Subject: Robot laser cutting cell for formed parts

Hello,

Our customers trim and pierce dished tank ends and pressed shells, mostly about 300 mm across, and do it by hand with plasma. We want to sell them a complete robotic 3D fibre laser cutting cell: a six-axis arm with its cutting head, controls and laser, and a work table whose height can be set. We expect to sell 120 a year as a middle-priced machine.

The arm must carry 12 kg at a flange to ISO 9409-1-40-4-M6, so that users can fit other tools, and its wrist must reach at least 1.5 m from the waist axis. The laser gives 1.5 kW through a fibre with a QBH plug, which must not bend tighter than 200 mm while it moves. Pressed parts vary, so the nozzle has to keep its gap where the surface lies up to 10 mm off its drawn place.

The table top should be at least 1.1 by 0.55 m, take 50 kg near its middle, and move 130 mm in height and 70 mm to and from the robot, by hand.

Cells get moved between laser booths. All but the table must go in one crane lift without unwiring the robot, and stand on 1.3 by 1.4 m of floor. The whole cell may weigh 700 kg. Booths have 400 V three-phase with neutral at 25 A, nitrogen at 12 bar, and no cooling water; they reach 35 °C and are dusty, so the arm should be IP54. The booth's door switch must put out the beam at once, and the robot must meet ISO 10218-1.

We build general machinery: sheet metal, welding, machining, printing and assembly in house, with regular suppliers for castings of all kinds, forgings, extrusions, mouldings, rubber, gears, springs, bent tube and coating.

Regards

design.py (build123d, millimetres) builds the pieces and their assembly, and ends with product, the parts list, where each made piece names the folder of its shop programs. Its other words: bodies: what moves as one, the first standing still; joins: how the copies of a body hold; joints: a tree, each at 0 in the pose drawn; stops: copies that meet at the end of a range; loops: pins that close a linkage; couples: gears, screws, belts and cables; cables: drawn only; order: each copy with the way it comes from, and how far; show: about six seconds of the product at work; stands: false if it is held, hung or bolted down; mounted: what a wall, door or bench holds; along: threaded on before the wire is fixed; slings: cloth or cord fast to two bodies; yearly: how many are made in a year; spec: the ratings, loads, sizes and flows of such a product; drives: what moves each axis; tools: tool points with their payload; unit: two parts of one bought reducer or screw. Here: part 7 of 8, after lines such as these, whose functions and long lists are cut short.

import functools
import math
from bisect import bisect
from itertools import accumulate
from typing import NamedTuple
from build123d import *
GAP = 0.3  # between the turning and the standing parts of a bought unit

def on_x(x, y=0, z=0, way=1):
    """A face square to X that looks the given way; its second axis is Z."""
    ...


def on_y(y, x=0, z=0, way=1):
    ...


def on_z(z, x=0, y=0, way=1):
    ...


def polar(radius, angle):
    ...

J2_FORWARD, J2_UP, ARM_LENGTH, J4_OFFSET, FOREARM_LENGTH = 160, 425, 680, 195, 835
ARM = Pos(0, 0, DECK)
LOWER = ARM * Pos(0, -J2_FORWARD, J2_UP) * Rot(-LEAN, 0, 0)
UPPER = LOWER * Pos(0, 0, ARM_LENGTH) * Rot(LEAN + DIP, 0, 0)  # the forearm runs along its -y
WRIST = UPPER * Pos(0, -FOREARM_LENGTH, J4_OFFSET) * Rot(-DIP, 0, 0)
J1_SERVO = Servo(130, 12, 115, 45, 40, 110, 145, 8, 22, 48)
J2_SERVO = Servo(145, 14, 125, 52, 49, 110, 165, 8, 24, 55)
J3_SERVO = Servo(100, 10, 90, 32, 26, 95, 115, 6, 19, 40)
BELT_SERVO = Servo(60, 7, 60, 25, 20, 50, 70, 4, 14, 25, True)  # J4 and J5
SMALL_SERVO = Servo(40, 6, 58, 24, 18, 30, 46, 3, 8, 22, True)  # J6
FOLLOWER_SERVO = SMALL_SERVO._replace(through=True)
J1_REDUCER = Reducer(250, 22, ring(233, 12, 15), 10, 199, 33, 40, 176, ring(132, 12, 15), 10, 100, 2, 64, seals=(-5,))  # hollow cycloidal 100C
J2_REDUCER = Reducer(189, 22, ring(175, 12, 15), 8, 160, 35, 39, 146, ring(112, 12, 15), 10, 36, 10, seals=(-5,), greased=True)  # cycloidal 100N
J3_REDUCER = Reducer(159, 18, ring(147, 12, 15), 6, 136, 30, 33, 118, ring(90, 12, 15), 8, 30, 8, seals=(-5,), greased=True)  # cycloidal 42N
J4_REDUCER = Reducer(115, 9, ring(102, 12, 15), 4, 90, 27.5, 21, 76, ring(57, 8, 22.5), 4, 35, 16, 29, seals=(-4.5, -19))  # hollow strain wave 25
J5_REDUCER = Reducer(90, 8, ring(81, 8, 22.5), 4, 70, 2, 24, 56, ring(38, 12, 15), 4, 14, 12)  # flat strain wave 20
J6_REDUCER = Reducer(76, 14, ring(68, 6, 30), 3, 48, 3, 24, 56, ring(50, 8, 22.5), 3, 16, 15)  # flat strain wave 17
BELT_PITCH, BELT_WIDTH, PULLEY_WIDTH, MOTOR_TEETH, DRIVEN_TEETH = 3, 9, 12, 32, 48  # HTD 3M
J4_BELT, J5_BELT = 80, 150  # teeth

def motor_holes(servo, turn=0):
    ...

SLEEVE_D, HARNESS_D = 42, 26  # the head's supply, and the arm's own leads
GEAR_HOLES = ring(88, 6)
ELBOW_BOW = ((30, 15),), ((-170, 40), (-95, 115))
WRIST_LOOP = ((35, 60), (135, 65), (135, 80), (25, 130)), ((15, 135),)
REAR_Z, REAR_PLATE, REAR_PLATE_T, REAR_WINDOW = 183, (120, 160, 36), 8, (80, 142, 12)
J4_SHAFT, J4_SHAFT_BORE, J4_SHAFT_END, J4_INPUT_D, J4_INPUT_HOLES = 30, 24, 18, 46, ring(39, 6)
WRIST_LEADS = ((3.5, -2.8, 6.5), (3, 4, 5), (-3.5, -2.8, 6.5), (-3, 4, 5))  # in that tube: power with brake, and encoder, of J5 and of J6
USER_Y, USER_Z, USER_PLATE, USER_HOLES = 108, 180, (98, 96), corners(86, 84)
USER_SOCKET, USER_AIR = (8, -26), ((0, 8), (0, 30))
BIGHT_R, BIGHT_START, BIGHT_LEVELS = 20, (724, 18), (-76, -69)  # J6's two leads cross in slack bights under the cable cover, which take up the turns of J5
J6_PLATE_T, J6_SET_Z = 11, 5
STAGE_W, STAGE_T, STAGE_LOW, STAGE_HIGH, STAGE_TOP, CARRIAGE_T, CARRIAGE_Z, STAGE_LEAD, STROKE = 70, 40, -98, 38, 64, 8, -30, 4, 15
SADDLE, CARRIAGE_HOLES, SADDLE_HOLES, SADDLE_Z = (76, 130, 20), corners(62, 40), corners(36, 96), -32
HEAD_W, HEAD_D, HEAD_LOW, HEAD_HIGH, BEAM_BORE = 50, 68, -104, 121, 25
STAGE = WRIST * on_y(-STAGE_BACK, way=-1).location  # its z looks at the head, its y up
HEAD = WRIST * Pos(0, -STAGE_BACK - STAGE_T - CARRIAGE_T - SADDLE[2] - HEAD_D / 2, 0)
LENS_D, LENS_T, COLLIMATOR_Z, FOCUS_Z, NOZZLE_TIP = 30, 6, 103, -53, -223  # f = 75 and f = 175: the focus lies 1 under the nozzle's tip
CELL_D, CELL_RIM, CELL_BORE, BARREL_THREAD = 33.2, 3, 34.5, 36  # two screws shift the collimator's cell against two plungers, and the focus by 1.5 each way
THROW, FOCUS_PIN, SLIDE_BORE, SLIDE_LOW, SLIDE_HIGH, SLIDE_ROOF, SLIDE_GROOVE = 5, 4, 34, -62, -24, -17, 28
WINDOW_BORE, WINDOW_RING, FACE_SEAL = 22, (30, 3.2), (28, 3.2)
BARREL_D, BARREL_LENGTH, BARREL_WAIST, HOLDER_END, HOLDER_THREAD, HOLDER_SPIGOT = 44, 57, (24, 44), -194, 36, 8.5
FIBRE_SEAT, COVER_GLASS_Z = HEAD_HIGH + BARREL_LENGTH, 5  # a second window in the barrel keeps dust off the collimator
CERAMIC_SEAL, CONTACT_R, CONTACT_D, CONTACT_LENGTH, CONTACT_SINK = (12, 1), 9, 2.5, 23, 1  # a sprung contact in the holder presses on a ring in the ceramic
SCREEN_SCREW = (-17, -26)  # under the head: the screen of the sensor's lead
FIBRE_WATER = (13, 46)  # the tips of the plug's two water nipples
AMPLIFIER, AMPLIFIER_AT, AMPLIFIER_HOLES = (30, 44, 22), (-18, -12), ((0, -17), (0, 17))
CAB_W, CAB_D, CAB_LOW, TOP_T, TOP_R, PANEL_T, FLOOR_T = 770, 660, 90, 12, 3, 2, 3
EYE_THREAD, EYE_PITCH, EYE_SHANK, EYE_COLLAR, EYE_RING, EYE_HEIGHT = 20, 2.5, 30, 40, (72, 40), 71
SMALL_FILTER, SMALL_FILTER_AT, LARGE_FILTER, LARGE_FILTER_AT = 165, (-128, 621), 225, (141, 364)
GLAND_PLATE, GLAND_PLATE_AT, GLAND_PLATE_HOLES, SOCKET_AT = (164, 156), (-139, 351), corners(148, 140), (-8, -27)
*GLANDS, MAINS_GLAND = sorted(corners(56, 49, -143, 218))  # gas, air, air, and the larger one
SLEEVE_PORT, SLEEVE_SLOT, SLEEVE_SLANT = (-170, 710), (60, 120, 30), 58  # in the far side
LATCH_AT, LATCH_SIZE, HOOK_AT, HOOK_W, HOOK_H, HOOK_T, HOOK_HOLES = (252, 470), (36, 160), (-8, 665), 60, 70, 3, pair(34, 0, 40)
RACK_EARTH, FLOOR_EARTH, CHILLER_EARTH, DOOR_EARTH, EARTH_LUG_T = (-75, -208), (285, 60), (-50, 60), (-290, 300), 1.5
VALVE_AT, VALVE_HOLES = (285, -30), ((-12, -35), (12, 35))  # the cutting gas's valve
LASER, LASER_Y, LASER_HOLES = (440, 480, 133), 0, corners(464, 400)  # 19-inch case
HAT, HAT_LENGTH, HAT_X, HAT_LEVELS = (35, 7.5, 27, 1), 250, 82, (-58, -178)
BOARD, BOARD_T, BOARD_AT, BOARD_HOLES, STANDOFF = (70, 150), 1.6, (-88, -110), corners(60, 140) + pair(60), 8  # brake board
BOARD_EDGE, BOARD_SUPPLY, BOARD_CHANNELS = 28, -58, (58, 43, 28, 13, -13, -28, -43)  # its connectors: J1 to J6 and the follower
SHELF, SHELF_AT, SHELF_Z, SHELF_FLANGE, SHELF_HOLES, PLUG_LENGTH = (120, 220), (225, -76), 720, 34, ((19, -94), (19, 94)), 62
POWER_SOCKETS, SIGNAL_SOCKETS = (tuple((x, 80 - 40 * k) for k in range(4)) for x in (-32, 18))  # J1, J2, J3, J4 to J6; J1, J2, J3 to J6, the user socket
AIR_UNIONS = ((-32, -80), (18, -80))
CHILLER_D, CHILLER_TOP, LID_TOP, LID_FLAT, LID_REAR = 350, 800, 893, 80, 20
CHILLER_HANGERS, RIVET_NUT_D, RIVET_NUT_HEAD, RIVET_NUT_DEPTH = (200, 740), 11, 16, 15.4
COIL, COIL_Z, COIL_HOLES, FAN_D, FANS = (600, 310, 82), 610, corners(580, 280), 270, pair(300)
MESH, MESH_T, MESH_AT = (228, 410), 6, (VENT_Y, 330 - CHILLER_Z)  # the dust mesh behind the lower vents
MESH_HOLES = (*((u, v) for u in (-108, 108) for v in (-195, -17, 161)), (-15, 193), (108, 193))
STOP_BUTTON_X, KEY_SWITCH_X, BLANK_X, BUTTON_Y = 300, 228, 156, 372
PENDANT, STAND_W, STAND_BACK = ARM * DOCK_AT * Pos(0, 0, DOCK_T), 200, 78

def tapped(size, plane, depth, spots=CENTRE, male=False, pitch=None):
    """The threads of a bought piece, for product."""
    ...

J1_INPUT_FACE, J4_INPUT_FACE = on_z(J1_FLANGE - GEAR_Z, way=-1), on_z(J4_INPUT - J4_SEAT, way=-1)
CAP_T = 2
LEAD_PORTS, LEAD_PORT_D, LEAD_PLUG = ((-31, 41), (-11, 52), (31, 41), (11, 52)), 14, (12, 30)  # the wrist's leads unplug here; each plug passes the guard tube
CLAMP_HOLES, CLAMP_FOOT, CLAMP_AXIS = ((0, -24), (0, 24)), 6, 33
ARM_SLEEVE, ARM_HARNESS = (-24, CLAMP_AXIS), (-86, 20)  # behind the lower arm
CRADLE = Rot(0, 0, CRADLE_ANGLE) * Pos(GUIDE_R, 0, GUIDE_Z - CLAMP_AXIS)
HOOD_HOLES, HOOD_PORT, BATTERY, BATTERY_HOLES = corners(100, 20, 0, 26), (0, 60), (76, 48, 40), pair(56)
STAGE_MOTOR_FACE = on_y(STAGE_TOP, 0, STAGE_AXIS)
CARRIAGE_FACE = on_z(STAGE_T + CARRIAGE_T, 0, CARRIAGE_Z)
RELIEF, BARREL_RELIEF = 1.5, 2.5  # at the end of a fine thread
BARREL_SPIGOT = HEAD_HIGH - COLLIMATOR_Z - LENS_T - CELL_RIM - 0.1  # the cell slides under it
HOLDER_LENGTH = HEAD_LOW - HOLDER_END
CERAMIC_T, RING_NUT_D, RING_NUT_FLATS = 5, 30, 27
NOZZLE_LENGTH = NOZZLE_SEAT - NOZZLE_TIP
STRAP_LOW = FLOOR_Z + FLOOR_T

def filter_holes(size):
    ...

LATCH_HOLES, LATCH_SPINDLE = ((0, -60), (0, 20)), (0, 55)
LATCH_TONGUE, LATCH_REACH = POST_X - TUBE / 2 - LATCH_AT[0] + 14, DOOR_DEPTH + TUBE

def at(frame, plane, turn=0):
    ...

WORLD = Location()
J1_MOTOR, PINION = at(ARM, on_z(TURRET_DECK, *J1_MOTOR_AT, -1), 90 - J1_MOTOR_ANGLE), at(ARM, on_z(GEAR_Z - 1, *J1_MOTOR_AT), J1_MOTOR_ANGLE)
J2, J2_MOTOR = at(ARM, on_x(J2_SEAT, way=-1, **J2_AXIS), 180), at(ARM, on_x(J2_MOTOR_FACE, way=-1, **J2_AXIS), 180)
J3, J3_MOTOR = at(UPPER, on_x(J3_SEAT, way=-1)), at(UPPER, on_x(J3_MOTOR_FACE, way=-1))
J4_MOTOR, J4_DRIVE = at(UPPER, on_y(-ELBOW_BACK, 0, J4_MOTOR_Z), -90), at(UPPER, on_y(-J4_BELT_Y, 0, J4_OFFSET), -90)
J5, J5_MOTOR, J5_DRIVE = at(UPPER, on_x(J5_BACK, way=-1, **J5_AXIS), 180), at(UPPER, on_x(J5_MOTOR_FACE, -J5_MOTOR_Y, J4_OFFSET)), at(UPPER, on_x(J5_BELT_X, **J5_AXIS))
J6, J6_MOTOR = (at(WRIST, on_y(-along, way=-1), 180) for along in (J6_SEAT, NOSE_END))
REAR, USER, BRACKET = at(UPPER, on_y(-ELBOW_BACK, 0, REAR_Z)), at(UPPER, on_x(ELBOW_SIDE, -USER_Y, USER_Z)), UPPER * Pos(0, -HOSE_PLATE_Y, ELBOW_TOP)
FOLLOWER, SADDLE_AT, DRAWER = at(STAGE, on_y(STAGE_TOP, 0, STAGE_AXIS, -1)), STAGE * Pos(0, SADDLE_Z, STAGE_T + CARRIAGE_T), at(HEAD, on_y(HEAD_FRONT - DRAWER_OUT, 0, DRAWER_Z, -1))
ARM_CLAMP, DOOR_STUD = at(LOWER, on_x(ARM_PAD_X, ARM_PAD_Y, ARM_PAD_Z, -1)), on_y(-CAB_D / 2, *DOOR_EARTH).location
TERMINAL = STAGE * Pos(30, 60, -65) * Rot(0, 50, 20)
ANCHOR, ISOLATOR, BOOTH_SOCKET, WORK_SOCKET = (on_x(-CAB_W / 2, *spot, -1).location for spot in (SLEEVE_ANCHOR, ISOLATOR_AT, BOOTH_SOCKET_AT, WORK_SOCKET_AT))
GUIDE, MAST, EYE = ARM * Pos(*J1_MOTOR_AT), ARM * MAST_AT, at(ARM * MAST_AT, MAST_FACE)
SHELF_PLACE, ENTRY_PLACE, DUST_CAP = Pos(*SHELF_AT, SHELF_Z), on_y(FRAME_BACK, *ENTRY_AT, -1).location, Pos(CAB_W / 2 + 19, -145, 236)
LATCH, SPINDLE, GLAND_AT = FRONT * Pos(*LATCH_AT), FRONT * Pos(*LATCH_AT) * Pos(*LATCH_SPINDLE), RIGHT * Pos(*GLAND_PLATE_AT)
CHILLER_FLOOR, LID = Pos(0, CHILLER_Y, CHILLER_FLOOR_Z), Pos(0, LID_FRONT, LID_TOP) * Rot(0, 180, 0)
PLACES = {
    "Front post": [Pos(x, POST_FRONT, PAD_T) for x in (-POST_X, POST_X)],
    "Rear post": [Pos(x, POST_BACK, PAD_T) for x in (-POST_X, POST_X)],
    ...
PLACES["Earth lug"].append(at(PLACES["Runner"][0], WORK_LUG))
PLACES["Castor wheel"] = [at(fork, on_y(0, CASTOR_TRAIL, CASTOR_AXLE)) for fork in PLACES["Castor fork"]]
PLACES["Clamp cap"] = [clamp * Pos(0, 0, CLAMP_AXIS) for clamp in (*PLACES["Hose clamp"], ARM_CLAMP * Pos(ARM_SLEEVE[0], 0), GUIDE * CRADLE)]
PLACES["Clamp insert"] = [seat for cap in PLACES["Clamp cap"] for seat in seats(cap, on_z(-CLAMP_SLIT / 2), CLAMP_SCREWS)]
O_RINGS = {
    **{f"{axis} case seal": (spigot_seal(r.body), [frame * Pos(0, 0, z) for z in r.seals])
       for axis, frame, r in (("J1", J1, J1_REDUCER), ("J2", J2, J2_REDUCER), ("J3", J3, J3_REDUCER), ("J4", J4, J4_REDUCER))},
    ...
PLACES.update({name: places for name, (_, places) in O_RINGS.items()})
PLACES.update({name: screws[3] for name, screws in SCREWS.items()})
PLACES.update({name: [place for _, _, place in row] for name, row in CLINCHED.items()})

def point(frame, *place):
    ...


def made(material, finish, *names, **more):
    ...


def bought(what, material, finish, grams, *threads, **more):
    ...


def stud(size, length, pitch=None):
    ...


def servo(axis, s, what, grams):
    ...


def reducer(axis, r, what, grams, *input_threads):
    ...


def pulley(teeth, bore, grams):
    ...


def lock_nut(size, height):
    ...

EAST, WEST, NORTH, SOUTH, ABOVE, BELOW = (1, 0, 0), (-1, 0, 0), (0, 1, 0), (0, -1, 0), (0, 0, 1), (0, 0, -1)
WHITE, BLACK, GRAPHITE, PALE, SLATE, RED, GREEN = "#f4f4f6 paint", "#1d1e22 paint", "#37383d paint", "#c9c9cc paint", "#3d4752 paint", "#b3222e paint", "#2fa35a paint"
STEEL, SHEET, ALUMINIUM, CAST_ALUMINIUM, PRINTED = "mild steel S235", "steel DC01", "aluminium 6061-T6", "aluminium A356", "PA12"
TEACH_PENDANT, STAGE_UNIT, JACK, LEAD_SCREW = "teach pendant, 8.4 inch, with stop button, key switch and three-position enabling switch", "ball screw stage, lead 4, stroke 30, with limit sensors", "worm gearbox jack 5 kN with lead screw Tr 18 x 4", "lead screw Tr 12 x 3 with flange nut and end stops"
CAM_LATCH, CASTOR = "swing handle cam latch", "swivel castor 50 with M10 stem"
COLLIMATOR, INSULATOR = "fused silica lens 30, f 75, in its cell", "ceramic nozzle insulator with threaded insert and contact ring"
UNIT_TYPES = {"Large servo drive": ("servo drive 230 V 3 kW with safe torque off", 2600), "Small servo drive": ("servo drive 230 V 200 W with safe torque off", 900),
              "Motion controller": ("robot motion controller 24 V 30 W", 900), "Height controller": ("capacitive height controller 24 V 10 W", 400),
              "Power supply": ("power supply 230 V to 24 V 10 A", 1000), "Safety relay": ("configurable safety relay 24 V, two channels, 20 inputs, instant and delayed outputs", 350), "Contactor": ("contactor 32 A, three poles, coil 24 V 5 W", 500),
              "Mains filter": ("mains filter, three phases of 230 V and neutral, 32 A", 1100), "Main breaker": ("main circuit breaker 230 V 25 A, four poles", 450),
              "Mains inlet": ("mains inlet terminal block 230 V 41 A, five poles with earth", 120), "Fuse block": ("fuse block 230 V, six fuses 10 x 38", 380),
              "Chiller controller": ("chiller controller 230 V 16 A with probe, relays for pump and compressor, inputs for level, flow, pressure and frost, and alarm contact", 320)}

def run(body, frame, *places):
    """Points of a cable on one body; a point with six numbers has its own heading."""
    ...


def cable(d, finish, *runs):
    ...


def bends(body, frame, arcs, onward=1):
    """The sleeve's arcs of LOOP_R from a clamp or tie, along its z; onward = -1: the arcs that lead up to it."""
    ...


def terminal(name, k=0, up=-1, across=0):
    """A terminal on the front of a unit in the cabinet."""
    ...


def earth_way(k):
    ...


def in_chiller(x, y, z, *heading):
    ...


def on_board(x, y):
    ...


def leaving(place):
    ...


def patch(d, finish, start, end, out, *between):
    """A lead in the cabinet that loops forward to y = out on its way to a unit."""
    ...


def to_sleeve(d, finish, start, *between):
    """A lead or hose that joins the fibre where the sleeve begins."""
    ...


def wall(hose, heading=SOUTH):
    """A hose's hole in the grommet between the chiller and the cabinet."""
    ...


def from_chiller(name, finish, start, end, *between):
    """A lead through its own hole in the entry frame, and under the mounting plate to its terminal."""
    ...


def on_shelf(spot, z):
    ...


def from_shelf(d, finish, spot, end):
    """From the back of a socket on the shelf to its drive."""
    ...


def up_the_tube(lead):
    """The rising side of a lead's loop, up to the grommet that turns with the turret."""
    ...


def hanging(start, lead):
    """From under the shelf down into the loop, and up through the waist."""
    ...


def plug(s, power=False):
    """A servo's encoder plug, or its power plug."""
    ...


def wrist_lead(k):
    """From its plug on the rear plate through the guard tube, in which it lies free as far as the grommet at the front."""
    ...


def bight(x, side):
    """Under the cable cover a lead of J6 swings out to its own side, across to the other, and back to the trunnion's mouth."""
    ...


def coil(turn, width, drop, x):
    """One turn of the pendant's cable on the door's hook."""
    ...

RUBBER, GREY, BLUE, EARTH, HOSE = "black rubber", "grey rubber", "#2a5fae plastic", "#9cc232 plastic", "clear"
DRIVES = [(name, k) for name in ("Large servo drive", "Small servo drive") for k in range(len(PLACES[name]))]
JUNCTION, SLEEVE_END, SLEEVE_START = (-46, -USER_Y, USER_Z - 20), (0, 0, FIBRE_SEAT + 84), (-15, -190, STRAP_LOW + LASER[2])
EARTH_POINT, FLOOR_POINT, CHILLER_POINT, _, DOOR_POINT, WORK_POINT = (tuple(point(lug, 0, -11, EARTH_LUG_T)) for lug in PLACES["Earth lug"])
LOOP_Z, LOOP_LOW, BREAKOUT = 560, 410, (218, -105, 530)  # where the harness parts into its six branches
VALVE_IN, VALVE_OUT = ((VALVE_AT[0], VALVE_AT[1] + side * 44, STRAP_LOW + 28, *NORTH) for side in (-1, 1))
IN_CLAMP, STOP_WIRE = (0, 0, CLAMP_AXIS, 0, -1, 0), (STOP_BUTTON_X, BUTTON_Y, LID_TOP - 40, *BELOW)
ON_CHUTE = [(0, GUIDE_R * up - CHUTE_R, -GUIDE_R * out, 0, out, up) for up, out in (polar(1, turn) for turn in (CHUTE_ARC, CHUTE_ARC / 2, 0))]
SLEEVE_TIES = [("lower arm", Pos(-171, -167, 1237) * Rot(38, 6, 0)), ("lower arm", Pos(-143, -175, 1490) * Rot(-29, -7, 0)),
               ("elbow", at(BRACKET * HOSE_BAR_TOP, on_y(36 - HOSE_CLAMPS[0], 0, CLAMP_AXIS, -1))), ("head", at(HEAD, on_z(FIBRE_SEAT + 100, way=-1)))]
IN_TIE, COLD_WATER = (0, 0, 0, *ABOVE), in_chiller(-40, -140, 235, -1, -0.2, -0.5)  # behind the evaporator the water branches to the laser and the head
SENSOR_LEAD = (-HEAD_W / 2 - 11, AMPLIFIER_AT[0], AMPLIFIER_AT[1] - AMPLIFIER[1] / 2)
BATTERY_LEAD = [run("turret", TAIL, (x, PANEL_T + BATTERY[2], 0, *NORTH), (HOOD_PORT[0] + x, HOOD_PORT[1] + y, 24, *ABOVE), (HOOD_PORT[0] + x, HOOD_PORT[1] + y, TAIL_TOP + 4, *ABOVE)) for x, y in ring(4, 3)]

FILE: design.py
# Supply: three phases of 230 V, 25 A each, with neutral and earth (5 x 4 mm2), through the M25 gland to the inlet terminals, and on (4 x 6 mm2) through the lockable isolator,
#   the main breaker and the mains filter to six fuses. The first phase feeds the laser source (22 A, fuse 25 A, 4 mm2). The other two feed, through the contactor, the large drives
#   (two fuses of 16 A, 2.5 mm2) and the small ones (6 A, 0.75 mm2); the chiller (7 A, fuse 10 A), whose controller switches the pump, the compressor and the fans;
#   and the power supply (fuse 4 A), which gives 24 V 10 A to the controllers, the safety relay, the fan (0.8 A), the gas valve (0.3 A), the pendant and the brake board (4 A).
# Earth: the inlet, the mounting plate, the frame, the door, the chiller, the laser, the turret and the table each have a way of their own on the earth bar.
# Height sensor: from the amplifier through a sprung contact and the ceramic's insert to the nozzle, across the gap to the work, and back by the table's top and the work lead.
# Motors: J1, J2 and J3 hang on the large drives (30 A peak, 2.5 mm2); J4, J5, J6 and the follower on the small ones (6 A peak, 0.5 mm2).
#   J1 and J2 each have a power and brake cable and an encoder cable; the arm harness carries J3 to J6 to the elbow, where it branches.
#   All of them, and the two air hoses, unplug at the shelf and pass the deck with their plugs on. They twist over more than 1 m between the shelf and the turret: 160 degrees a metre.
#   The wrist's four leads twist over 0.6 m in the guard tube: 320 degrees a metre, in cable that is rated for 360. J6's two twist no more than that with J5, over their bights.
#   The battery in the tail has a lead to J1's encoder, one to J2's, and one into the harness for J3 to J6; the follower homes on its upper limit sensor.
#   Each brake has a channel of the brake board, switched by its drive; a Zener clamp lets it close fast.
# Head: the sleeve carries the fibre, the water, the gas, the follower's motor lead, its two limit sensors and the height sensor's lead. It is clamped on the cabinet, on the turret, on the lower arm
#   and twice on the elbow's bar. A loop hangs beside the cabinet: it pays out up the chute and through the mast's eye, over the tail, as the waist turns, and its weight draws that back.
#   The gas comes in by the first gland, to the valve. The other two take air for a gripper, through the harness to the couplings on the elbow.
# Cooling: compressor, condenser, drier, expansion valve, evaporator. All water runs from the tank through the pump and the evaporator; one branch cools the laser, the other
#   the fibre's plug and the head's two ways in turn, and each returns to the tank through a flow switch.
#   The controller stops the pump on a low level, or after 10 s without flow. It runs the compressor only while both branches flow and the frost switch on the evaporator
#   and the high and low pressure switch are shut. Any of these opens its alarm contact.
# Stop: the buttons on the chiller's lid and on the pendant, the pendant's enabling switch and the door switch of the laser booth, on its socket, reach the safety relay in two channels.
#   It opens the laser's interlock at once and has the controller brake the axes and close the brakes; 0.5 s later it drops the drives' safe-torque-off inputs, the contactor and the brakes' 24 V.
#   With the booth open the beam stays off, and the arm creeps, or one brake is lifted from the pendant, only while the enabling switch is held half way.
#   The key switch, the chiller's alarm and the gas pressure switch lie in the laser's interlock too.
CABLES = [
    cable(SLEEVE_D, "#2b3052 fabric",
          run("cabinet", WORLD, (*SLEEVE_START, *ABOVE), (*SLEEVE_START[:2], 600, *ABOVE), (-215, -176, 802, *WEST), (-CAB_W / 2, *SLEEVE_PORT, -polar(1, SLEEVE_SLANT)[0], 0, -polar(1, SLEEVE_SLANT)[1])),
          run("cabinet", ANCHOR, IN_CLAMP), run("cabinet", WORLD, (-418, -170, 245, *BELOW), (-428, -109, 96), (-451, 37, 35, -1, 6, 0), (-482, 225, 35, -1, 6, 0), (-505, 371, 96), (-515, 432, 245, *ABOVE)),
          run("cabinet", EYE, *ON_CHUTE), run("turret", WORLD, (-286, 182, 1166, 1, -4, -0.3)), run("turret", GUIDE * CRADLE, *((0, y, CLAMP_AXIS, 0, 1, 0) for y in (-12, 12))),
          run(*SLEEVE_TIES[0], IN_TIE), run("lower arm", WORLD, (-152, -210, 1352, 0.2, -0.05, 1)), run(*SLEEVE_TIES[1], IN_TIE),
          run("lower arm", ARM_CLAMP, (ARM_SLEEVE[0], 0, ARM_SLEEVE[1], 0, 1, 0)), bends("lower arm", at(ARM_CLAMP, on_y(0, *ARM_SLEEVE)), ELBOW_BOW[0]),
          bends(*SLEEVE_TIES[2], ELBOW_BOW[1], -1), run(*SLEEVE_TIES[2], IN_TIE), run("elbow", PLACES["Hose clamp"][0], IN_CLAMP), run("elbow", PLACES["Hose clamp"][1], IN_CLAMP),
          bends("elbow", at(PLACES["Hose clamp"][1], on_y(0, 0, CLAMP_AXIS, -1)), WRIST_LOOP[0]), bends(*SLEEVE_TIES[3], WRIST_LOOP[1], -1),
          run(*SLEEVE_TIES[3], IN_TIE), run("head", HEAD, (*SLEEVE_END, *BELOW))),
    *[cable(3, "white plastic", run(body, tie, *((*polar(SLEEVE_D / 2 + 0.5, turn), 0, *polar(1, turn + 90), 0) for turn in range(0, 361, 60)))) for body, tie in SLEEVE_TIES],  # cable ties
    cable(2, RUBBER, run("elbow", USER * Pos(*USER_SOCKET, CAP_T), (0, -10, 22, 0, -0.4, 1), (4, -24, 44), (4, -34, 24), (0, -13, 3, 0, 1, -0.3))),  # the lanyard of the user socket's cap
    cable(2, "steel", run("cabinet", GLAND_AT * Pos(*SOCKET_AT, CAP_T), (0, -16, 8, 0, -1, 0.2)), run("cabinet", DUST_CAP, (0, 0, 16, *BELOW))),  # the chain of the pendant socket's cap
    cable(10, "#d42a32 rubber", run("pendant", PENDANT, (162, 4, 16, 0.9, -0.35, -0.15)),
          run("cabinet", WORLD, (527, -357, 862), (520, -360, 770), (450, -358, 700), (351, -356, 669), (212, -350, 682)), run("door", WORLD, (105, -345, 728)),
          coil(0, 210, 190, 0), coil(1, 310, 245, -30), coil(2, 250, 268, 10), run("door", WORLD, (HOOK_AT[0], -380, HOOK_AT[1] + HOOK_H + 19, *WEST), (-72, -386, 650), (60, -388, 525), (225, -372, 497)),
          run("cabinet", WORLD, (400, -345, 460), (480, -262, 392), (505, -185, 335)), run("cabinet", GLAND_AT, (*SOCKET_AT, CAP_T + 52, *BELOW))),
    *[from_shelf(11, RUBBER, POWER_SOCKETS[k], terminal("Large servo drive", k)) for k in range(3)],
    *[from_shelf(5, RUBBER, SIGNAL_SOCKETS[k], terminal("Large servo drive", k, 1)) for k in range(3)],
    *[from_shelf(d, RUBBER, spot, terminal("Small servo drive", k, up)) for d, spot, up in ((6, POWER_SOCKETS[3], -1), (5, SIGNAL_SOCKETS[2], 1)) for k in range(3)],
    from_shelf(5, GREY, SIGNAL_SOCKETS[3], terminal("Motion controller", 0, 1, 12)),
    cable(11, RUBBER, hanging(on_shelf(POWER_SOCKETS[0], -PLUG_LENGTH), 0), run("turret", ARM, (30, 34, 292), (72, 92, 308), (72, 150, 302)), run("turret", J1_MOTOR, plug(J1_SERVO, True))),
    cable(5, RUBBER, hanging(on_shelf(SIGNAL_SOCKETS[0], -PLUG_LENGTH), 1), run("turret", ARM, (14, 30, 310), (46, 80, 365), (42, 140, 392)), run("turret", J1_MOTOR, plug(J1_SERVO))),
    cable(11, RUBBER, hanging(on_shelf(POWER_SOCKETS[1], -PLUG_LENGTH), 2), run("turret", ARM, (38, 14, 286), (72, 75, 256), (98, 160, 236), (165, 125, 275), (195, 30, 365)),
          run("turret", J2_MOTOR, plug(J2_SERVO, True))),
    cable(5, RUBBER, hanging(on_shelf(SIGNAL_SOCKETS[1], -PLUG_LENGTH), 3), run("turret", ARM, (36, 24, 266), (54, 100, 228), (85, 180, 222), (180, 160, 259), (250, 103, 336), (280, 7, 408)),
          run("turret", J2_MOTOR, plug(J2_SERVO))),
    *[cable(d, finish, run("cabinet", WORLD, (*on_shelf(spot, -length), *BELOW), (*BREAKOUT, *BELOW)))
      for d, finish, length, spots in ((10, RUBBER, PLUG_LENGTH, POWER_SOCKETS[2:]), (7, GREY, PLUG_LENGTH, SIGNAL_SOCKETS[2:]), (6, BLUE, 14, AIR_UNIONS)) for spot in spots],
    cable(HARNESS_D, GREY, hanging(BREAKOUT, 4), run("turret", ARM, (-32, -4, 304), (-88, -22, 322), (-126, -90, 304), (-128, -165, 305)),
          run("lower arm", LOWER, (-126, -52, -40), (-122, -5, 70), (-130, 46, 200)), run("lower arm", ARM_CLAMP, (ARM_HARNESS[0], 0, ARM_HARNESS[1], 0, 1, 0)),
          run("lower arm", LOWER, (-156, 56, 500)), run("elbow", UPPER, (-166, -22, 40), (-156, -88, 128), (-85, *JUNCTION[1:], *EAST), (*JUNCTION, *EAST))),
    cable(10, RUBBER, run("elbow", UPPER, (*JUNCTION, 0, 0, -1), (-40, -108, 102), (-5, -104, 84), (28, -84, 84), (33, -56, 57), (62, -43, 43), (110, -48, 42), (138, -66, 18)),
          run("elbow", J3_MOTOR, plug(J3_SERVO))),
    cable(8, RUBBER, run("elbow", UPPER, (*JUNCTION, 0, -1, -1), (-43, -136, 125), (-26, -141, 90)), run("elbow", J4_MOTOR, plug(BELT_SERVO))),
    *[cable(d, RUBBER, run("elbow", UPPER, (*JUNCTION, 0, 0.3, 1), (-38, -98, 208), *([(-8, -92, 234)] if u < 0 else [])), run("elbow", REAR, (u, v, 0, *ABOVE))) for (u, v), (_, _, d) in zip(LEAD_PORTS, WRIST_LEADS)],
    *[cable(6, BLUE, run("elbow", UPPER, (*JUNCTION, *ABOVE), (-30, y, 172, *EAST), (12, y, 172, *EAST), (36, y, USER_Z + v - 6)), run("elbow", USER, (u, v, -8, *ABOVE))) for y, (u, v) in zip((-112, -122), USER_AIR)],
    *[cable(WRIST_LEADS[k][2], RUBBER, wrist_lead(k), run("forearm", J5_MOTOR, plug(BELT_SERVO, k == 0))) for k in (0, 1)],
    *[cable(WRIST_LEADS[k][2], RUBBER, wrist_lead(k), run("forearm", UPPER, *((x, -along, J4_OFFSET + side * rise) for x, along, rise in ((-20, 610, 18), (-46, 646, 25), (-68, 690, 21)))),
            bight(level, side), run("wrist", WRIST, (-50, 2 * side, 5 * side, *EAST)), run("wrist", J6_MOTOR, (*plug(SMALL_SERVO, k == 2)[:5], slant)))
      for level, (k, side, slant) in zip(BIGHT_LEVELS, ((2, -1, 1), (3, 1, 0)))],
    cable(5, RUBBER, run("elbow", UPPER, (*JUNCTION, 0, 1, 1), (-36, -80, 178), (10, -70, 174), (42, -82, 160)), run("elbow", USER, (*USER_SOCKET, -8, *ABOVE))),
    cable(3, RUBBER, BATTERY_LEAD[1], run("turret", ARM, (18, 228, 300), (34, 160, 386)), run("turret", J1_MOTOR, plug(J1_SERVO))),
    cable(3, RUBBER, BATTERY_LEAD[0], run("turret", ARM, (30, 240, 250), (88, 188, 228), (182, 164, 256), (253, 106, 334), (284, 9, 407)), run("turret", J2_MOTOR, plug(J2_SERVO))),
    cable(3, RUBBER, BATTERY_LEAD[2], run("turret", ARM, (22, 225, 256), (52, 150, 250), (38, 56, 262), (6, 26, 292), (-30, -3, 300, -1, -0.4, 0.6))),
    cable(5, RUBBER, run("head", HEAD, (12, 8, SLEEVE_END[2], *BELOW), (34, 26, 165)), run("flange", STAGE, (50, 92, 40), (44, 92, -4), (40, 142, -4)), run("flange", FOLLOWER, plug(SMALL_SERVO))),
    cable(4, GREY, run("head", HEAD, (14, 4, SLEEVE_END[2], *BELOW), (36, 30, 170)), run("flange", STAGE, (52, 95, 20)), run("flange", TERMINAL, (0, 15, 0, *SOUTH))),
    *[cable(3, RUBBER, run("flange", TERMINAL, (x, -15, 0, *SOUTH)), run("flange", STAGE, (80, 58 + x, -135), (84, y + 14, -60), (STAGE_W / 2 + 6, y, 14, *WEST))) for x, y in ((-5, 0), (5, -42))],
    cable(3, RUBBER, run("head", HEAD, (-14, 0, SLEEVE_END[2], *BELOW), (-36, -6, 130), (-HEAD_W / 2 - 11, AMPLIFIER_AT[0], AMPLIFIER_AT[1] + AMPLIFIER[1] / 2, *BELOW))),
    cable(2, RUBBER, run("head", HEAD, (*SENSOR_LEAD, *BELOW), (-31, -6, -130), (-24, 0, HOLDER_END + CONTACT_LENGTH + 4), (-14, 0, HOLDER_END + CONTACT_LENGTH - 2, *EAST),
                         (-CONTACT_R - CONTACT_D / 2, 0, HOLDER_END + CONTACT_LENGTH - 2, *EAST))),
    cable(1.5, RUBBER, run("head", HEAD, (*SENSOR_LEAD, *BELOW), (-32, -24, -98), (SCREEN_SCREW[0] - 2.5, SCREEN_SCREW[1], HEAD_LOW - 1, 1, 0, 0.2))),  # its screen
    *[cable(6, RUBBER if k == 2 else HOSE, run("head", HEAD, (14, 4 * k - 8, SLEEVE_END[2], *BELOW), (42 + 3 * k, 10 * k - 20, 170), (50 + 2 * k, 12 * k - 30, 60)),
            run("head", PLACES["Head fitting"][k], (0, 16, 10, *SOUTH))) for k in (2, 4)],
    cable(6, HOSE, run("head", HEAD, (-FIBRE_WATER[0], -4, SLEEVE_END[2], *BELOW), (-FIBRE_WATER[0], 0, FIBRE_SEAT + FIBRE_WATER[1], *BELOW))),
    cable(6, HOSE, run("head", HEAD, (FIBRE_WATER[0], 0, FIBRE_SEAT + FIBRE_WATER[1], *ABOVE), (26, -14, 243), (39, -28, 222, *BELOW), (37, -18, 140)), run("head", PLACES["Head fitting"][0], (0, 16, 10, *SOUTH))),
    cable(6, RUBBER, run("head", PLACES["Head fitting"][1], (0, 16, 10, *NORTH)), run("head", HEAD, (46, 30, 102), (52, 42, 65), (42, 26, 0)), run("head", PLACES["Head fitting"][3], (0, 16, 10, *SOUTH))),
    cable(6, HOSE, run("cabinet", WORLD, (CAB_W / 2 + 24, *GLANDS[0], *WEST), (340, *GLANDS[0], *WEST), VALVE_IN)),
    to_sleeve(6, HOSE, VALVE_OUT, (262, 50, 250), (180, 10, 305), (20, -130, 300)),
    to_sleeve(6, HOSE, COLD_WATER, in_chiller(-120, -134, 162), wall(3), (-140, 285, 262), (-132, 245, 304), (-40, -110, 300)),
    to_sleeve(6, RUBBER, in_chiller(-72, -9, 40, *SOUTH), in_chiller(-92, -70, 110), in_chiller(-134, -128, 146), wall(2), (-162, 285, 262), (-158, 245, 304), (-55, -110, 300)),
    to_sleeve(5, RUBBER, terminal("Small servo drive", 3), (120, -10, 420), (5, -130, 308)),
    to_sleeve(4, GREY, terminal("Height controller", 0, -1, -6), (-150, 20, 330), (-50, -135, 310)),
    *[cable(6, BLUE, run("cabinet", WORLD, (CAB_W / 2 + 24, *gland, *WEST), (365, *gland, *WEST), (300, -215, 400), (on_shelf(union, 0)[0], -215, SHELF_Z + 10, *ABOVE),
                       (on_shelf(union, 0)[0], -186, SHELF_Z + 42, *NORTH), (*on_shelf(union, 10), *BELOW)))
      for gland, union in zip(GLANDS[1:], AIR_UNIONS)],
    patch(4, BLUE, (VALVE_AT[0], VALVE_AT[1] - 11, STRAP_LOW + 84, *ABOVE), terminal("Motion controller", 0, -1, 8), 0, (200, 0, 320), (-170, 70, 380)),
    patch(4, GREY, (-60, 150, STRAP_LOW + LASER[2], *ABOVE), terminal("Motion controller", 0, -1, -8), 0, (-180, 90, 360)),
    patch(4, GREY, (-30, 100, STRAP_LOW + LASER[2], *ABOVE), terminal("Safety relay", 0, -1, -4), 0, (10, 90, 420)),
    patch(4, GREY, (VALVE_AT[0], VALVE_AT[1] + 18, STRAP_LOW + 74, *ABOVE), terminal("Safety relay", 0, -1, 14), 0, (230, 10, 330), (90, 80, 450)),
    patch(16, RUBBER, (CAB_W / 2 + 30, *MAINS_GLAND, *WEST), terminal("Mains inlet"), 0, (350, *MAINS_GLAND, *WEST), (250, -70, 320), (180, 80, 372)),
    patch(12, RUBBER, (*point(ISOLATOR, 0, -18, -PANEL_T - 62), *EAST), terminal("Mains inlet", 0, 1), 0, (-270, 20, 650), (-100, -40, 500), (140, 60, 410)),
    patch(12, RUBBER, (*point(ISOLATOR, 0, 18, -PANEL_T - 62), *EAST), terminal("Main breaker", 0, 1), 0, (-255, 20, 680), (-90, -40, 525), (85, 60, 425)),
    patch(5, EARTH, terminal("Mains inlet", 0, -1, 16), earth_way(0), 130),
    patch(5, EARTH, EARTH_POINT, earth_way(6), 215),
    patch(5, EARTH, (*FLOOR_POINT, 0, -1, 1), earth_way(1), 0, (262, 70, 260), (190, 120, 305), (-160, 170, 320)),
    from_chiller("earth", EARTH, (*CHILLER_POINT, 0, -1, 1), earth_way(2), in_chiller(-30, 20, 90), in_chiller(20, -30, 270), in_chiller(170, -100, 240)),
    patch(5, EARTH, (*point(WORK_SOCKET, 0, 0, -10), *EAST), earth_way(7), 0, (-290, 20, 335), (-150, 160, 340)),
    patch(4, GREY, (*point(WORK_SOCKET, 0, 0, -10), *EAST), terminal("Height controller", 0, -1, 6), 0, (-240, 10, 370)),
    cable(6, RUBBER, run("cabinet", WORK_SOCKET, (0, 0, 30, *ABOVE)), run("cabinet", WORLD, (-462, -66, 270), (-462, -90, 90), (-476, -170, 3, -0.3, -1, 0),
          (-493, -260, 3, *SOUTH), (-493, -420, 3, *SOUTH), (-420, -570, 3, 1, -1, 0), (-190, -730, 3, 1, -0.7, 0), (-100, -790, 120)),
          run("top", WORLD, (-92, -860, 720), (*WORK_POINT, *SOUTH))),  # the work lead
    # the door's earth lead is of fine strands, and lies in a bight on the floor that pays out round the post as the door opens
    cable(4, EARTH, leaving(earth_way(3)), run("cabinet", WORLD, (-250, 170, 320), (-320, 60, 200),
                                               *((x, y, STRAP_LOW + 3, *heading) for x, y, heading in ((-355, -60, SOUTH), (-355, -190, SOUTH), (-330, -215, EAST), (-305, -190, NORTH),
                                                                                                       (-305, -110, NORTH), (-280, -85, EAST), (-255, -110, SOUTH), (-255, -220, SOUTH))),
                                               (-278, -296, 205)), run("door", WORLD, (*DOOR_POINT, 0, -0.3, 1))),
    cable(4, EARTH, leaving(earth_way(4)), run("cabinet", WORLD, (-150, 140, 350), (-50, 10, LOOP_LOW)), up_the_tube(5), run("turret", ARM, (22, -12, 272), (40, 40, 256)),
          run("turret", PLACES["Earth lug"][3], (0, -11, EARTH_LUG_T, 0, 1, -1))),
    patch(5, EARTH, (-120, 190, STRAP_LOW + LASER[2], *ABOVE), earth_way(5), 0, (-140, 210, 335)),
    patch(12, RUBBER, terminal("Main breaker"), terminal("Mains filter", 0, 1), 100),
    patch(12, RUBBER, terminal("Mains filter"), terminal("Fuse block", 0, 1), 85),
    patch(10, RUBBER, terminal("Fuse block", 0, -1, 26), terminal("Contactor"), 90),
    patch(6, RUBBER, terminal("Fuse block", 0, -1, -38), terminal("Power supply"), 90),
    patch(7, RUBBER, terminal("Fuse block", 0, -1, -22), terminal("Chiller controller", 0, 1), 80),
    *[patch(9, RUBBER, terminal("Contactor", 0, 1), terminal("Large servo drive", k, -1, -12), 30 - 9 * k) for k in range(3)],
    *[patch(5, RUBBER, terminal("Contactor", 0, 1, 8), terminal("Small servo drive", k, -1, 8), 80 - 7 * k) for k in range(4)],
    *[patch(4, BLUE, terminal("Power supply", 0, 1), terminal(name, 0, 1), out) for name, out in (("Motion controller", 85), ("Height controller", 100), ("Safety relay", 110))],
    patch(4, BLUE, terminal("Safety relay"), on_board(BOARD_EDGE, BOARD_SUPPLY), 100),
    *[patch(4, GREY, terminal("Safety relay", 0, 1, 10), terminal(*drive, 1, 2), 24 + 5 * k) for k, drive in enumerate(DRIVES)],  # safe torque off
    patch(4, GREY, terminal("Safety relay", 0, 1, -10), terminal("Motion controller", 0, 1, 8), 70),
    patch(6, GREY, (CAB_W / 2 - 8, GLAND_PLATE_AT[0] + SOCKET_AT[0], GLAND_PLATE_AT[1] + SOCKET_AT[1] + 7, *WEST), terminal("Safety relay", 0, -1, 9), 0, (160, -60, 400)),  # the pendant's stop and enabling switch
    patch(6, GREY, (*point(BOOTH_SOCKET, 0, 0, -10), *EAST), terminal("Safety relay", 0, 1, -15), 0, (-100, -20, 590)),
    patch(4, BLUE, terminal("Safety relay", 0, -1, 4), terminal("Contactor", 0, -1, -8), 105),
    *[patch(3, GREY, on_board(-BOARD_EDGE, y), terminal(*drive, 1, 8), 20 + 4 * k) for k, (y, drive) in enumerate(zip(BOARD_CHANNELS, DRIVES))],
    *[patch(3, GREY, on_board(BOARD_EDGE, y), terminal(*drive, -1, 4), 0, (-52, 105, on_board(0, y)[2] + 10), ((terminal(*drive)[0] - 52) / 2, 25 + 4 * k, 570))
      for k, (y, drive) in enumerate(zip(BOARD_CHANNELS, DRIVES))],
    *[patch(4, GREY, terminal(*a, 1, -6), terminal(*b, 1, -10), 55) for a, b in zip(DRIVES, DRIVES[1:])],
    patch(5, GREY, terminal("Motion controller", 0, 1, -8), terminal("Large servo drive", 0, 1, -12), 40),
    patch(5, GREY, terminal("Height controller"), terminal("Small servo drive", 3, 1), 20),
    patch(8, RUBBER, (CAB_W / 2 - 8, GLAND_PLATE_AT[0] + SOCKET_AT[0], GLAND_PLATE_AT[1] + SOCKET_AT[1], *WEST), terminal("Motion controller"), 0, (100, -60, 350), (-190, 60, 410)),
    patch(4, BLUE, (CAB_W / 2 - 70, LARGE_FILTER_AT[0] - 92, LARGE_FILTER_AT[1], *WEST), terminal("Power supply", 0, 1, 10), 0, (60, 40, 440)),
    patch(12, RUBBER, (20, 110, STRAP_LOW + LASER[2], *ABOVE), terminal("Fuse block"), 0, (18, 130, 345)),
    from_chiller("stop", GREY, STOP_WIRE, terminal("Safety relay", 0, 1, 4), (260, 400, 700), (200, 400, 380)),
    cable(4, GREY, run("cabinet", WORLD, (KEY_SWITCH_X, *STOP_WIRE[1:]), ((KEY_SWITCH_X + STOP_BUTTON_X) / 2, BUTTON_Y, LID_TOP - 75), (*STOP_WIRE[:3], *ABOVE))),
    *[from_chiller(name, finish, in_chiller(*start), terminal("Chiller controller", 0, -1, 7 * k - 24), *(in_chiller(*place) for place in between)) for k, (name, finish, start, *between) in enumerate((
        ("probe", GREY, (-145, -100, 250, *EAST), (20, -105, 262), (140, -115, 240)),
        ("level", GREY, (-145, -100, 270, *EAST), (20, -100, 275), (150, -110, 245)),
        ("laser flow", GREY, (-106, -9, 72, *SOUTH), (-100, -40, 150), (-50, -50, 265), (140, -105, 242)),
        ("head flow", GREY, (-72, -9, 72, *SOUTH), (-66, -30, 150), (-20, -40, 262), (150, -100, 238)),
        ("pressure", GREY, (310, -20, 87, *ABOVE), (280, -50, 190), (215, -110, 221)),
        ("frost", GREY, (310, -100, 87, *ABOVE), (280, -105, 180), (230, -120, 207)),
        ("pump", RUBBER, (-30, -90, 203, *ABOVE), (20, -85, 250), (160, -95, 232)),
        ("compressor", RUBBER, (190, 56, 215, *EAST), (232, 10, 220), (222, -90, 221))))],
    patch(4, GREY, terminal("Chiller controller", 0, 1, -4), terminal("Safety relay", 0, 1, -4), 115),

    *[cable(d, finish, run("cabinet", CHILLER_FLOOR, *points)) for d, finish, *points in (  # in the chiller: the fans' lead, the refrigerant's pipes with a loop on each side of the compressor, capillaries, and hoses
        (5, RUBBER, (190, 84, 215, *EAST), (240, 112, 255), (250, 92, 357, *ABOVE)),
        (8, "copper", (110, 70, 315, *ABOVE), (138, 70, 343, *EAST), (190, 70, 343, *EAST), (222, 70, 310, *BELOW), (222, 70, 130, *BELOW), (256, 70, 96, *EAST), (290, 70, 130, *ABOVE), (290, 70, 357, *ABOVE)),
        (6, "copper", (270, 35, 357, *BELOW), (272, -50, 200), (276, -118, 75), (236, -135, 40, *WEST)),
        (2, "copper", (345, -4, 20, *NORTH), (335, 50, 70), (294, 70, 200, *WEST)),
        (2, "copper", (315, -4, 20, *NORTH), (280, 15, 90), (240, -10, 280), (195, -30, 400, *WEST)),
        (2, "copper", (300, -100, 20, *WEST), (250, -92, 60), (190, -100, 150), (158, -105, 170, *WEST)),
        (6, "copper", (220, -135, 113, *ABOVE), (212, -112, 135), (203, -95, 85), (200, -67, 50, *NORTH)),
        (8, "copper", (191, -55, 30, *WEST), (162, -28, 26), (141, -63, 23, *SOUTH)),
        (2, "copper", (200, -55, 79, *ABOVE), (188, -66, 170), (150, -71, 193, *WEST)),
        (10, "copper", (141, -63, 193, *NORTH), (160, -30, 235, 0.3, 0, 1), (190, -30, 420, *ABOVE), (150, -19, 462, -1, 0.27, 0), (110, -8, 420, *BELOW), (110, -8, 255, *BELOW)),
        (12, BLUE, (-145, -90, 45, *EAST), (-78, -90, 45, *EAST)),
        (12, BLUE, (-30, -42, 55, *NORTH), (30, -10, 40), (99, -63, 23, *SOUTH)),
        (12, BLUE, (99, -63, 193, *NORTH), (62, -25, 205), (25, -75, 232), (-40, -140, 235, *COLD_WATER[3:])),
        (12, "red rubber", (-106, 5, 99, *ABOVE), (-104, 5, 220), (-145, 5, 260, *WEST)),
        (6, RUBBER, (-72, 5, 99, *ABOVE), (-80, 20, 250), (-145, 30, 290, *WEST)))],
    *[cable(12, finish, run("cabinet", WORLD, (x, LASER[1] / 2 + 14, STRAP_LOW + 80, *NORTH), wall(hose, NORTH), *end))
      for finish, x, hose, *end in (("red rubber", -160, 0, in_chiller(-126, -116, 112), in_chiller(-106, -9, 40, *NORTH)), (BLUE, -130, 1, in_chiller(-104, -130, 160), (*COLD_WATER[:3], 1, 0.2, 0.5)))]]

CUT_PATH = ((4.59, 34.11, 1.66, 4.56, 46.71, -0.13), (0.38, 33.63, 1.98, 0.38, 44.86, 5.39), (-3.03, 32.6, 3.54, -3.0, 39.25, 10.29), (-5.02, 31.4, 6.18, -5.01, 30.81, 13.92),
            (-5.43, 30.48, 9.62, -5.57, 20.92, 15.52), (-4.44, 30.13, 13.42, -4.79, 11.21, 14.58), (-2.41, 30.32, 16.96, -2.76, 3.2, 11.02), (0.28, 30.74, 19.54, 0.34, -2.01, 5.27),
            (3.32, 31.04, 20.65, 4.07, -3.82, -1.68), (6.42, 31.08, 20.07, 7.73, -2.03, -8.5), (9.29, 30.95, 17.94, 10.67, 3.13, -13.89), (11.62, 30.95, 14.74, 12.58, 11.04, -16.99),
            (13.02, 31.34, 11.1, 13.39, 20.6, -17.42), (13.11, 32.15, 7.6, 13.08, 30.35, -15.29), (11.64, 33.13, 4.66, 11.49, 38.77, -11.15), (8.64, 33.9, 2.6, 8.55, 44.54, -5.82))
AXES = ("J1", "J2", "J3", "J4", "J5", "J6")
SHOW = [{"move": {**dict(zip(AXES, CUT_PATH[0])), "follower": STROKE}, "seconds": 1.2}, {"move": {"follower": -5}, "seconds": 0.3},
        *[{"move": dict(zip(AXES, pose)), "seconds": 0.22, "steady": True} for pose in CUT_PATH[1:] + CUT_PATH[:1]],
        {"move": {"follower": STROKE}, "seconds": 0.3}, {"move": dict.fromkeys((*AXES, "follower"), 0), "seconds": 1.1}]
product = {
    "name": "Robotic 3D fibre laser cell with lift table",
    "yearly": 120,
    "pieces": {
        **made("ductile iron", BLACK, "Base"),
        **made("cast iron", WHITE, "Turret"),
        **made(CAST_ALUMINIUM, WHITE, "Lower arm", "Elbow housing", "Forearm", "Wrist body"),
        **made("case-hardening steel 16MnCr5", "steel", "Centre gear", "Pinion"),
        **made("steel C45", "blackened steel", "Cable tube", "Roll shaft", "Roll flange", "Trunnion", "Hand shaft"),
        **made("stainless steel 304", "stainless steel", "Tool flange", "Guard tube"),
        **made(ALUMINIUM, "aluminium", "Rear plate", "Pitch motor plate", "Wrist motor plate", "Adapter", "Saddle", "Head plate", "Lift plate", "Feed sleeve", "Feed knob", "Pulley spacer",
               "Window drawer"),
        **made(ALUMINIUM, "black anodised aluminium", "Shaft collar"),
        **made(ALUMINIUM, "aluminium", "Head body", threads=tapped(BARREL_THREAD, on_z(HEAD_HIGH), 9) + tapped(HOLDER_THREAD, on_z(HEAD_LOW, way=-1), HOLDER_SPIGOT)),
        **made(ALUMINIUM, "aluminium", "Collimator barrel", threads=tapped(BARREL_THREAD, on_z(-BARREL_RELIEF), 7.5 - BARREL_RELIEF, male=True) + tapped(24, on_z(BARREL_LENGTH), 15)
               + tapped(WINDOW_RING[0], on_z(-BARREL_SPIGOT, way=-1), BARREL_SPIGOT + COVER_GLASS_Z + 1)),
        **made(ALUMINIUM, "aluminium", "Nozzle holder", threads=tapped(HOLDER_THREAD, on_z(HOLDER_LENGTH + HOLDER_SPIGOT), HOLDER_SPIGOT - BARREL_RELIEF, male=True) + tapped(24, on_z(0, way=-1), 8 - RELIEF, male=True)),
        **made(ALUMINIUM, "green anodised aluminium", "Focus knob"),
        **made("brass C360", "brass", "Lens slide", threads=tapped(32, on_z(SLIDE_LOW, way=-1), FOCUS_Z - 3 - SLIDE_LOW)),
        **made("rubber NBR", "black rubber", "Drawer gasket"),
        **made("brass C360", "brass", "Ring nut", threads=tapped(24, on_z(5), 6.5)),
        **made("brass C360", "brass", "Feed bearing"),
        **made("copper", "copper", "Nozzle", threads=tapped(11, on_z(NOZZLE_LENGTH + 8), 8 - RELIEF, male=True)),
        **made("aluminium 5052-H32", WHITE, "Shoulder cap", "Elbow cap", "Turret plate", "Hatch"),
        **made("aluminium 5052-H32", "aluminium", "User plate"),
        **made("PC-ABS", "#f4f4f6 plastic", "Motor cover", "Rear cap", "Belt cover", "Cable cover"),
        **made("aluminium 5052-H32", GREEN, "Drawer front"),
        **made(PRINTED, "black plastic", "Hose clamp", "Arm clamp", "Clamp cap", "Turret guide", "Sleeve eye", "Waist liner"),
        **made("structural steel S355", BLACK, "Hose bracket", "Mast"),
        **made("structural steel S355", "blackened steel", "Shoulder ring", "Elbow ring"),
        **made(STEEL, GRAPHITE, "Front post", "Rear post", "Long rail", "Short rail", "Foot pad", "Gusset", "Strap", "Top plate", "Eye block", "Fascia", "Cable hook", "Pendant holder"),
        **made(SHEET, GRAPHITE, "Cabinet floor", "Right panel", "Left panel", "Rear panel", "Gland plate"),
        **made(SHEET, PALE, "Door"),
        **made("galvanised steel DX51D", "zinc steel", "Mounting plate", "Connector shelf", "Condenser shroud"),
        **made("FR4", "green", "Brake board"),
        **made(SHEET, WHITE, "Chiller front", "Chiller back", "Chiller floor", "Chiller side", "Tail plate", "Tail hood", "Tail cheek"),
        **made(SHEET, RED, "Chiller lid", "Lid cheek"),
        **made(SHEET, SLATE, "Plinth", "Plinth cheek", "Column front", "Column back", "Column side"),
        **made(STEEL, SLATE, "Castor bar"),
        **made("aluminium 6063-T6", "aluminium", "Column post", "Wide rail", "Narrow rail"),
        **made("stainless steel 304", "stainless steel", "Table top", "Runner", "Nut lug"),
        **servo("J1", J1_SERVO, "AC servo motor 230 V 2 kW, 3000 rpm, with 24 V brake and absolute encoder", 8500),
        **servo("J2", J2_SERVO, "AC servo motor 230 V 3 kW, 3000 rpm, with 24 V brake and absolute encoder", 11500),
        **servo("J3", J3_SERVO, "AC servo motor 230 V 1.2 kW, 3000 rpm, with 24 V brake and absolute encoder", 4500),
        **servo("J4", BELT_SERVO, "AC servo motor 230 V 200 W with 24 V brake and absolute encoder", 1300),
        **servo("J5", BELT_SERVO, "AC servo motor 230 V 200 W with 24 V brake and absolute encoder", 1300),
        **servo("J6", SMALL_SERVO, "AC servo motor 230 V 100 W with 24 V brake and absolute encoder", 650),
        **servo("Follower", FOLLOWER_SERVO, "AC servo motor 230 V 100 W with 24 V brake and absolute encoder", 650),
        **reducer("J1", J1_REDUCER, "hollow cycloidal reducer 100C, 36.75 to 1", (9200, 7800, 1200), tapped(5, J1_INPUT_FACE, 12, GEAR_HOLES)),
        **reducer("J2", J2_REDUCER, "cycloidal reducer 100N, 121 to 1", (7600, 5000, 500)),
        **reducer("J3", J3_REDUCER, "cycloidal reducer 42N, 121 to 1", (3900, 2400, 240)),
        **reducer("J4", J4_REDUCER, "hollow strain wave reducer 25, 80 to 1", (1000, 450, 140), tapped(3, J4_INPUT_FACE, 5.5, J4_INPUT_HOLES)),
        **reducer("J5", J5_REDUCER, "strain wave reducer 20, 80 to 1", (400, 380, 40)),
        **reducer("J6", J6_REDUCER, "strain wave reducer 17, 50 to 1", (260, 300, 20), tapped(4, on_x(J6_REDUCER.core / 2, 0, J6_SET_Z), (J6_REDUCER.core - SMALL_SERVO.shaft) / 2)),
        "Motor pulley": pulley(MOTOR_TEETH, BELT_SERVO.shaft, 20),
        "J4 pulley": pulley(DRIVEN_TEETH, J4_SHAFT, 36),
        "J5 pulley": pulley(DRIVEN_TEETH, J5_REDUCER.core, 48),
        "J4 belt": bought(f"timing belt HTD {J4_BELT * BELT_PITCH}-3M-{BELT_WIDTH}", "rubber", "black rubber", 6),
        "J5 belt": bought(f"timing belt HTD {J5_BELT * BELT_PITCH}-3M-{BELT_WIDTH}", "rubber", "black rubber", 11),
        "Roll bearing outer": bought("sealed ball bearing 6806", "steel", "steel", 14),
        "Roll bearing inner": bought("sealed ball bearing 6806", "steel", "steel", 11),
        "Pitch bearing outer": bought("sealed ball bearing 6814", "steel", "steel", 75),
        "Pitch bearing inner": bought("sealed ball bearing 6814", "steel", "steel", 60),
        "Tube seal": bought("shaft seal 60 x 75 x 8", "rubber NBR", "black rubber", 18),
        **{name: {"bought": "ORING {}x{}".format(*size)} for name, (size, _) in O_RINGS.items()},
        "Deck grommet": bought("edge grommet 90, bore 80", "rubber NBR", "black rubber", 28),
        "Waist grommet": bought("split cord grip grommet 52, slit to each of its six holes", "rubber NBR", "black rubber", 40),
        "Hose grommet": bought("grooved grommet 60 for 4 mm of wall, four holes", "rubber EPDM", "black rubber", 32),
        "Entry frame": bought("split cable entry frame with ten rubber inserts and strain relief", "PA6", "black plastic", 90),
        "Arm socket": bought("circular connector M20, 400 V, keyed, with plug", "brass", "nickel", 120, stud(20, 10)),
        "Socket nut": lock_nut(20, 4),
        "Elbow grommet": bought("split grommet 34, bore 26", "rubber NBR", "black rubber", 7),
        "Hood grommet": bought("grooved grommet 12 for 2 mm sheet, bore 8", "rubber NBR", "black rubber", 1),
        "Lead grommet": bought("split cord grip grommet 20, four holes", "rubber NBR", "black rubber", 4),
        "Guard grommet": bought("grommet 20, bore 17", "rubber NBR", "black rubber", 1),
        "Clamp insert": {"bought": "INSERT M5x8"},
        "Waist stop pin": bought("stop pin M12, class 12.9, with urethane sleeve", "steel", "blackened steel", 50, stud(12, 20)),
        "Grease nipple": bought("grease nipple DIN 71412 M6", "steel", "zinc steel", 4, stud(6, 5.5)),
        "Grease plug": bought("screw plug M10 with sealing ring", "steel", WHITE, 8, stud(10, 8)),
        "Sleeve entry": bought("grooved slanted sleeve grommet 60 x 120, bore 44", "rubber NBR", "black rubber", 45),
        "Lead socket": bought("circular connector M14, 6 poles, 250 V, keyed, with plug", "brass", "nickel", 22, stud(LEAD_PORT_D, REAR_PLATE_T)),
        "M4 clinch nut": {"bought": "CLINCH M4"},
        "M5 clinch nut": {"bought": "CLINCH M5"},
        "Rivet nut": bought("blind rivet nut M8, flat head 16 x 2, sheet 3 to 5.5", "steel", "zinc steel", 8, tapped(8, on_z(-RIVET_NUT_DEPTH, way=-1), 8)),
        "Earth stud": {"bought": "STUD M5x12", "finish": PALE},
        "Earth stud nut": {"bought": "ISO4032 M5"},
        "Foot nut": {"bought": "ISO4035 M12"},
        "Gas valve": bought("solenoid gas valve 24 V 8 W, 25 bar, shut at rest, with pressure switch", "brass", "brass", 620),
        "Earth lug": bought("earth ring terminal M5 with serrated lock washer", "copper", "nickel", 1),
        "Collar nut": {"bought": "ISO4032 M4"},
        "Base dowel": {"bought": "ISO2338 12x24"},
        "Diamond pin": bought("stepped diamond locating pin, head 12, shank 14 p6, hardened", "steel", "steel", 24),
        "Focus pin": {"bought": "ISO2338 4x10"},
        "Flange dowel": {"bought": "ISO2338 6x12"},
        "Rear dowel": {"bought": "ISO2338 5x16"},
        "Stage dowel": {"bought": "ISO2338 5x16"},
        "Saddle dowel": {"bought": "ISO2338 5x32"},
        "Encoder battery": bought("encoder backup battery box 3.6 V with lid, primary cells and fuse", "ABS", "black plastic", 150, tapped(4, on_z(0), 9, BATTERY_HOLES)),
        "Buffer": bought("rubber buffer with M8 stud", "rubber", "black rubber", 90, stud(8, 16)),
        "User socket": bought("circular connector M20, 12 poles", "brass", "black plastic", 60, stud(20, 10)),
        "Air coupling": bought("bulkhead push-in fitting M10", "brass", "brass", 14, stud(10, 10)),
        "Air coupling nut": lock_nut(10, 3),
        "Stage base": bought(STAGE_UNIT, "aluminium", "aluminium", 800, tapped(3, STAGE_MOTOR_FACE, 8, motor_holes(SMALL_SERVO))),
        "Stage spindle": bought(STAGE_UNIT, "steel", "steel", 110),
        "Stage carriage": bought(STAGE_UNIT, "aluminium", "aluminium", 260, tapped(4, CARRIAGE_FACE, CARRIAGE_T - GAP, CARRIAGE_HOLES)),
        "Collimating lens": bought(COLLIMATOR, "glass", "clear", 10),
        "Lens cell": bought(COLLIMATOR, "aluminium", "black paint", 8),
        "Centring plunger": bought("ball plunger M4 x 9, 8 to 14 N", "stainless steel", "stainless steel", 1, tapped(4, on_z(9.6), 9, male=True)),
        "Focusing lens": bought("fused silica lens 30, f 175", "glass", "clear", 10),
        "Lens ring": bought("lens retaining ring M32 x 1", "aluminium", "black paint", 5, tapped(32, on_z(-4), 4.5, male=True)),
        "Window": bought("fused silica cover glass 27.9 x 4.1", "glass", "clear", 6),
        "Window ring": bought("lens retaining ring M30 x 1", "stainless steel", "stainless steel", 6, tapped(WINDOW_RING[0], on_z(WINDOW_RING[1]), WINDOW_RING[1], male=True)),
        "Drawer seal": bought("spring-energised PTFE face seal 22 x 28 x 3.65", "PTFE", "white plastic", 2, flexible=True),
        "Ceramic ring": bought(INSULATOR, "ceramic", "white plastic", 7),
        "Ceramic insert": bought(INSULATOR, "stainless steel", "stainless steel", 3, tapped(11, on_z(-CERAMIC_T - 6, way=-1), 9)),
        "Sensor contact": bought("spring contact pin in an insulating sleeve 2.5, stroke 2", "brass", "gold", 1),
        "Fibre plug": bought("QBH fibre connector in its screw-in receiver M24 x 1", "stainless steel", "stainless steel", 190, stud(24, 13)),
        "Head fitting": bought("push-in elbow M5 for 6 mm tube", "brass", "black plastic", 6, stud(5, 4)),
        "Amplifier": bought("capacitive sensor amplifier 24 V 1 W", "aluminium", "aluminium", 60),
        "Terminal plug": bought("pluggable terminal block, 6 poles", "PA6", "#39a85c plastic", 14),
        "Hinge pin": bought("weld-on hinge 80", "steel", GRAPHITE, 42),
        "Hinge socket": bought("weld-on hinge 80", "steel", PALE, 28),
        "Latch": bought(CAM_LATCH, "zinc", "chrome", 240, tapped(4, on_z(0, way=-1), 9, tuple((u, -v) for u, v in LATCH_HOLES))),
        "Latch spindle": bought(CAM_LATCH, "zinc", "chrome", 110, tapped(5, on_z(-LATCH_REACH, way=-1), 12)),
        "Latch tongue": bought("latch tongue 85", "steel", "zinc steel", 55),
        "Pendant socket": bought("circular connector M24, 19 poles, with plug", "brass", "nickel", 130, stud(24, 10)),
        "Pendant socket nut": lock_nut(24, 4),
        "Dust cap": bought("dust cap on a chain", "aluminium", "black paint", 12),
        "Cable gland": bought("cable gland M20", "PA6", "black plastic", 12, stud(20, 10)),
        "Gland nut": lock_nut(20, 4),
        "Mains gland": bought("cable gland M25, for 13 to 18", "PA6", "black plastic", 22, stud(25, 10)),
        "Mains gland nut": lock_nut(25, 4),
        "Isolator switch": bought("main switch 230 V 32 A, four poles", "PA6", "dark grey plastic", 190, tapped(22, on_z(0, way=-1), 12)),
        "Isolator handle": bought("lockable rotary handle 22", "PA6", "red plastic", 60, stud(22, 12)),
        "Booth socket": bought("circular connector M20, 8 poles, for the booth's door switch", "brass", "black plastic", 60, stud(20, 10)),
        "Work socket": bought("single-pole socket M20 with plug, for the work lead", "brass", "black plastic", 60, stud(20, 10)),
        "Hat rail": bought(f"top-hat rail 35 x 7.5, EN 60715, {HAT_LENGTH} long", "steel", "zinc steel", 90),
        "Earth bar": bought("earth terminal bar, eight ways", "brass", "brass", 165),
        "Dust mesh": bought("dust mesh in its frame", "aluminium", "black paint", 220, tapped(4, on_z(MESH_T), MESH_T, MESH_HOLES)),
        "Exit filter": bought("louvred exit filter 165", "ABS", "white plastic", 190, tapped(4, on_z(0, way=-1), 9, filter_holes(SMALL_FILTER))),
        "Filter fan": bought("louvred filter fan 24 V 18 W", "ABS", "white plastic", 950, tapped(4, on_z(0, way=-1), 9, filter_holes(LARGE_FILTER))),
        "Eye bolt": bought("eye bolt DIN580 M20, 1200 kg, steel C15E, zinc-plated", "forged steel C15E", "zinc steel", 419, stud(EYE_THREAD, EYE_SHANK, EYE_PITCH)),
        **{name: bought(what, "ABS", "dark grey plastic", grams) for name, (what, grams) in UNIT_TYPES.items()},
        "Standoff": bought("hexagon standoff M3 x 8", "brass", "nickel", 2, stud(3, 5), tapped(3, on_z(STANDOFF), 6)),
        "Laser source": bought("fibre laser source 1.5 kW, 230 V, water-cooled", "steel", BLACK, 32000),
        "Compressor": bought("rotary compressor 230 V 1.1 kW with thermal cut-out", "steel", BLACK, 12500),
        "Compressor mount": bought("rubber compressor mount 32 x 22, 30 N/mm", "rubber EPDM", "black rubber", 20),
        "Mount sleeve": bought("flanged spacer sleeve 8 x 30 for a compressor mount", "steel", "zinc steel", 11),
        "Condenser": bought("condenser with two fans 230 V 60 W", "aluminium", "dark grey paint", 7000, tapped(5, on_z(0), 10, COIL_HOLES)),
        "Pressure switch": bought("high and low refrigerant pressure switch 24 V, reset by hand", "steel", "light grey plastic", 450),
        "Frost switch": bought("frost thermostat 24 V with capillary and bulb, opens under 3 C", "steel", "light grey plastic", 350),
        "Water tank": bought("water tank 15 l with level switch", "HDPE", "white plastic", 1800),
        "Water pump": bought("water pump 230 V 370 W with thermal cut-out", "stainless steel", "stainless steel", 5200),
        "Evaporator": bought("brazed plate heat exchanger", "stainless steel", "stainless steel", 1900),
        "Filter drier": bought("refrigerant filter drier 6 mm, on its bracket", "copper", "copper", 160),
        "Expansion valve": bought("thermostatic expansion valve for 4 kW of cooling, with bulb and bracket", "brass", "brass", 300),
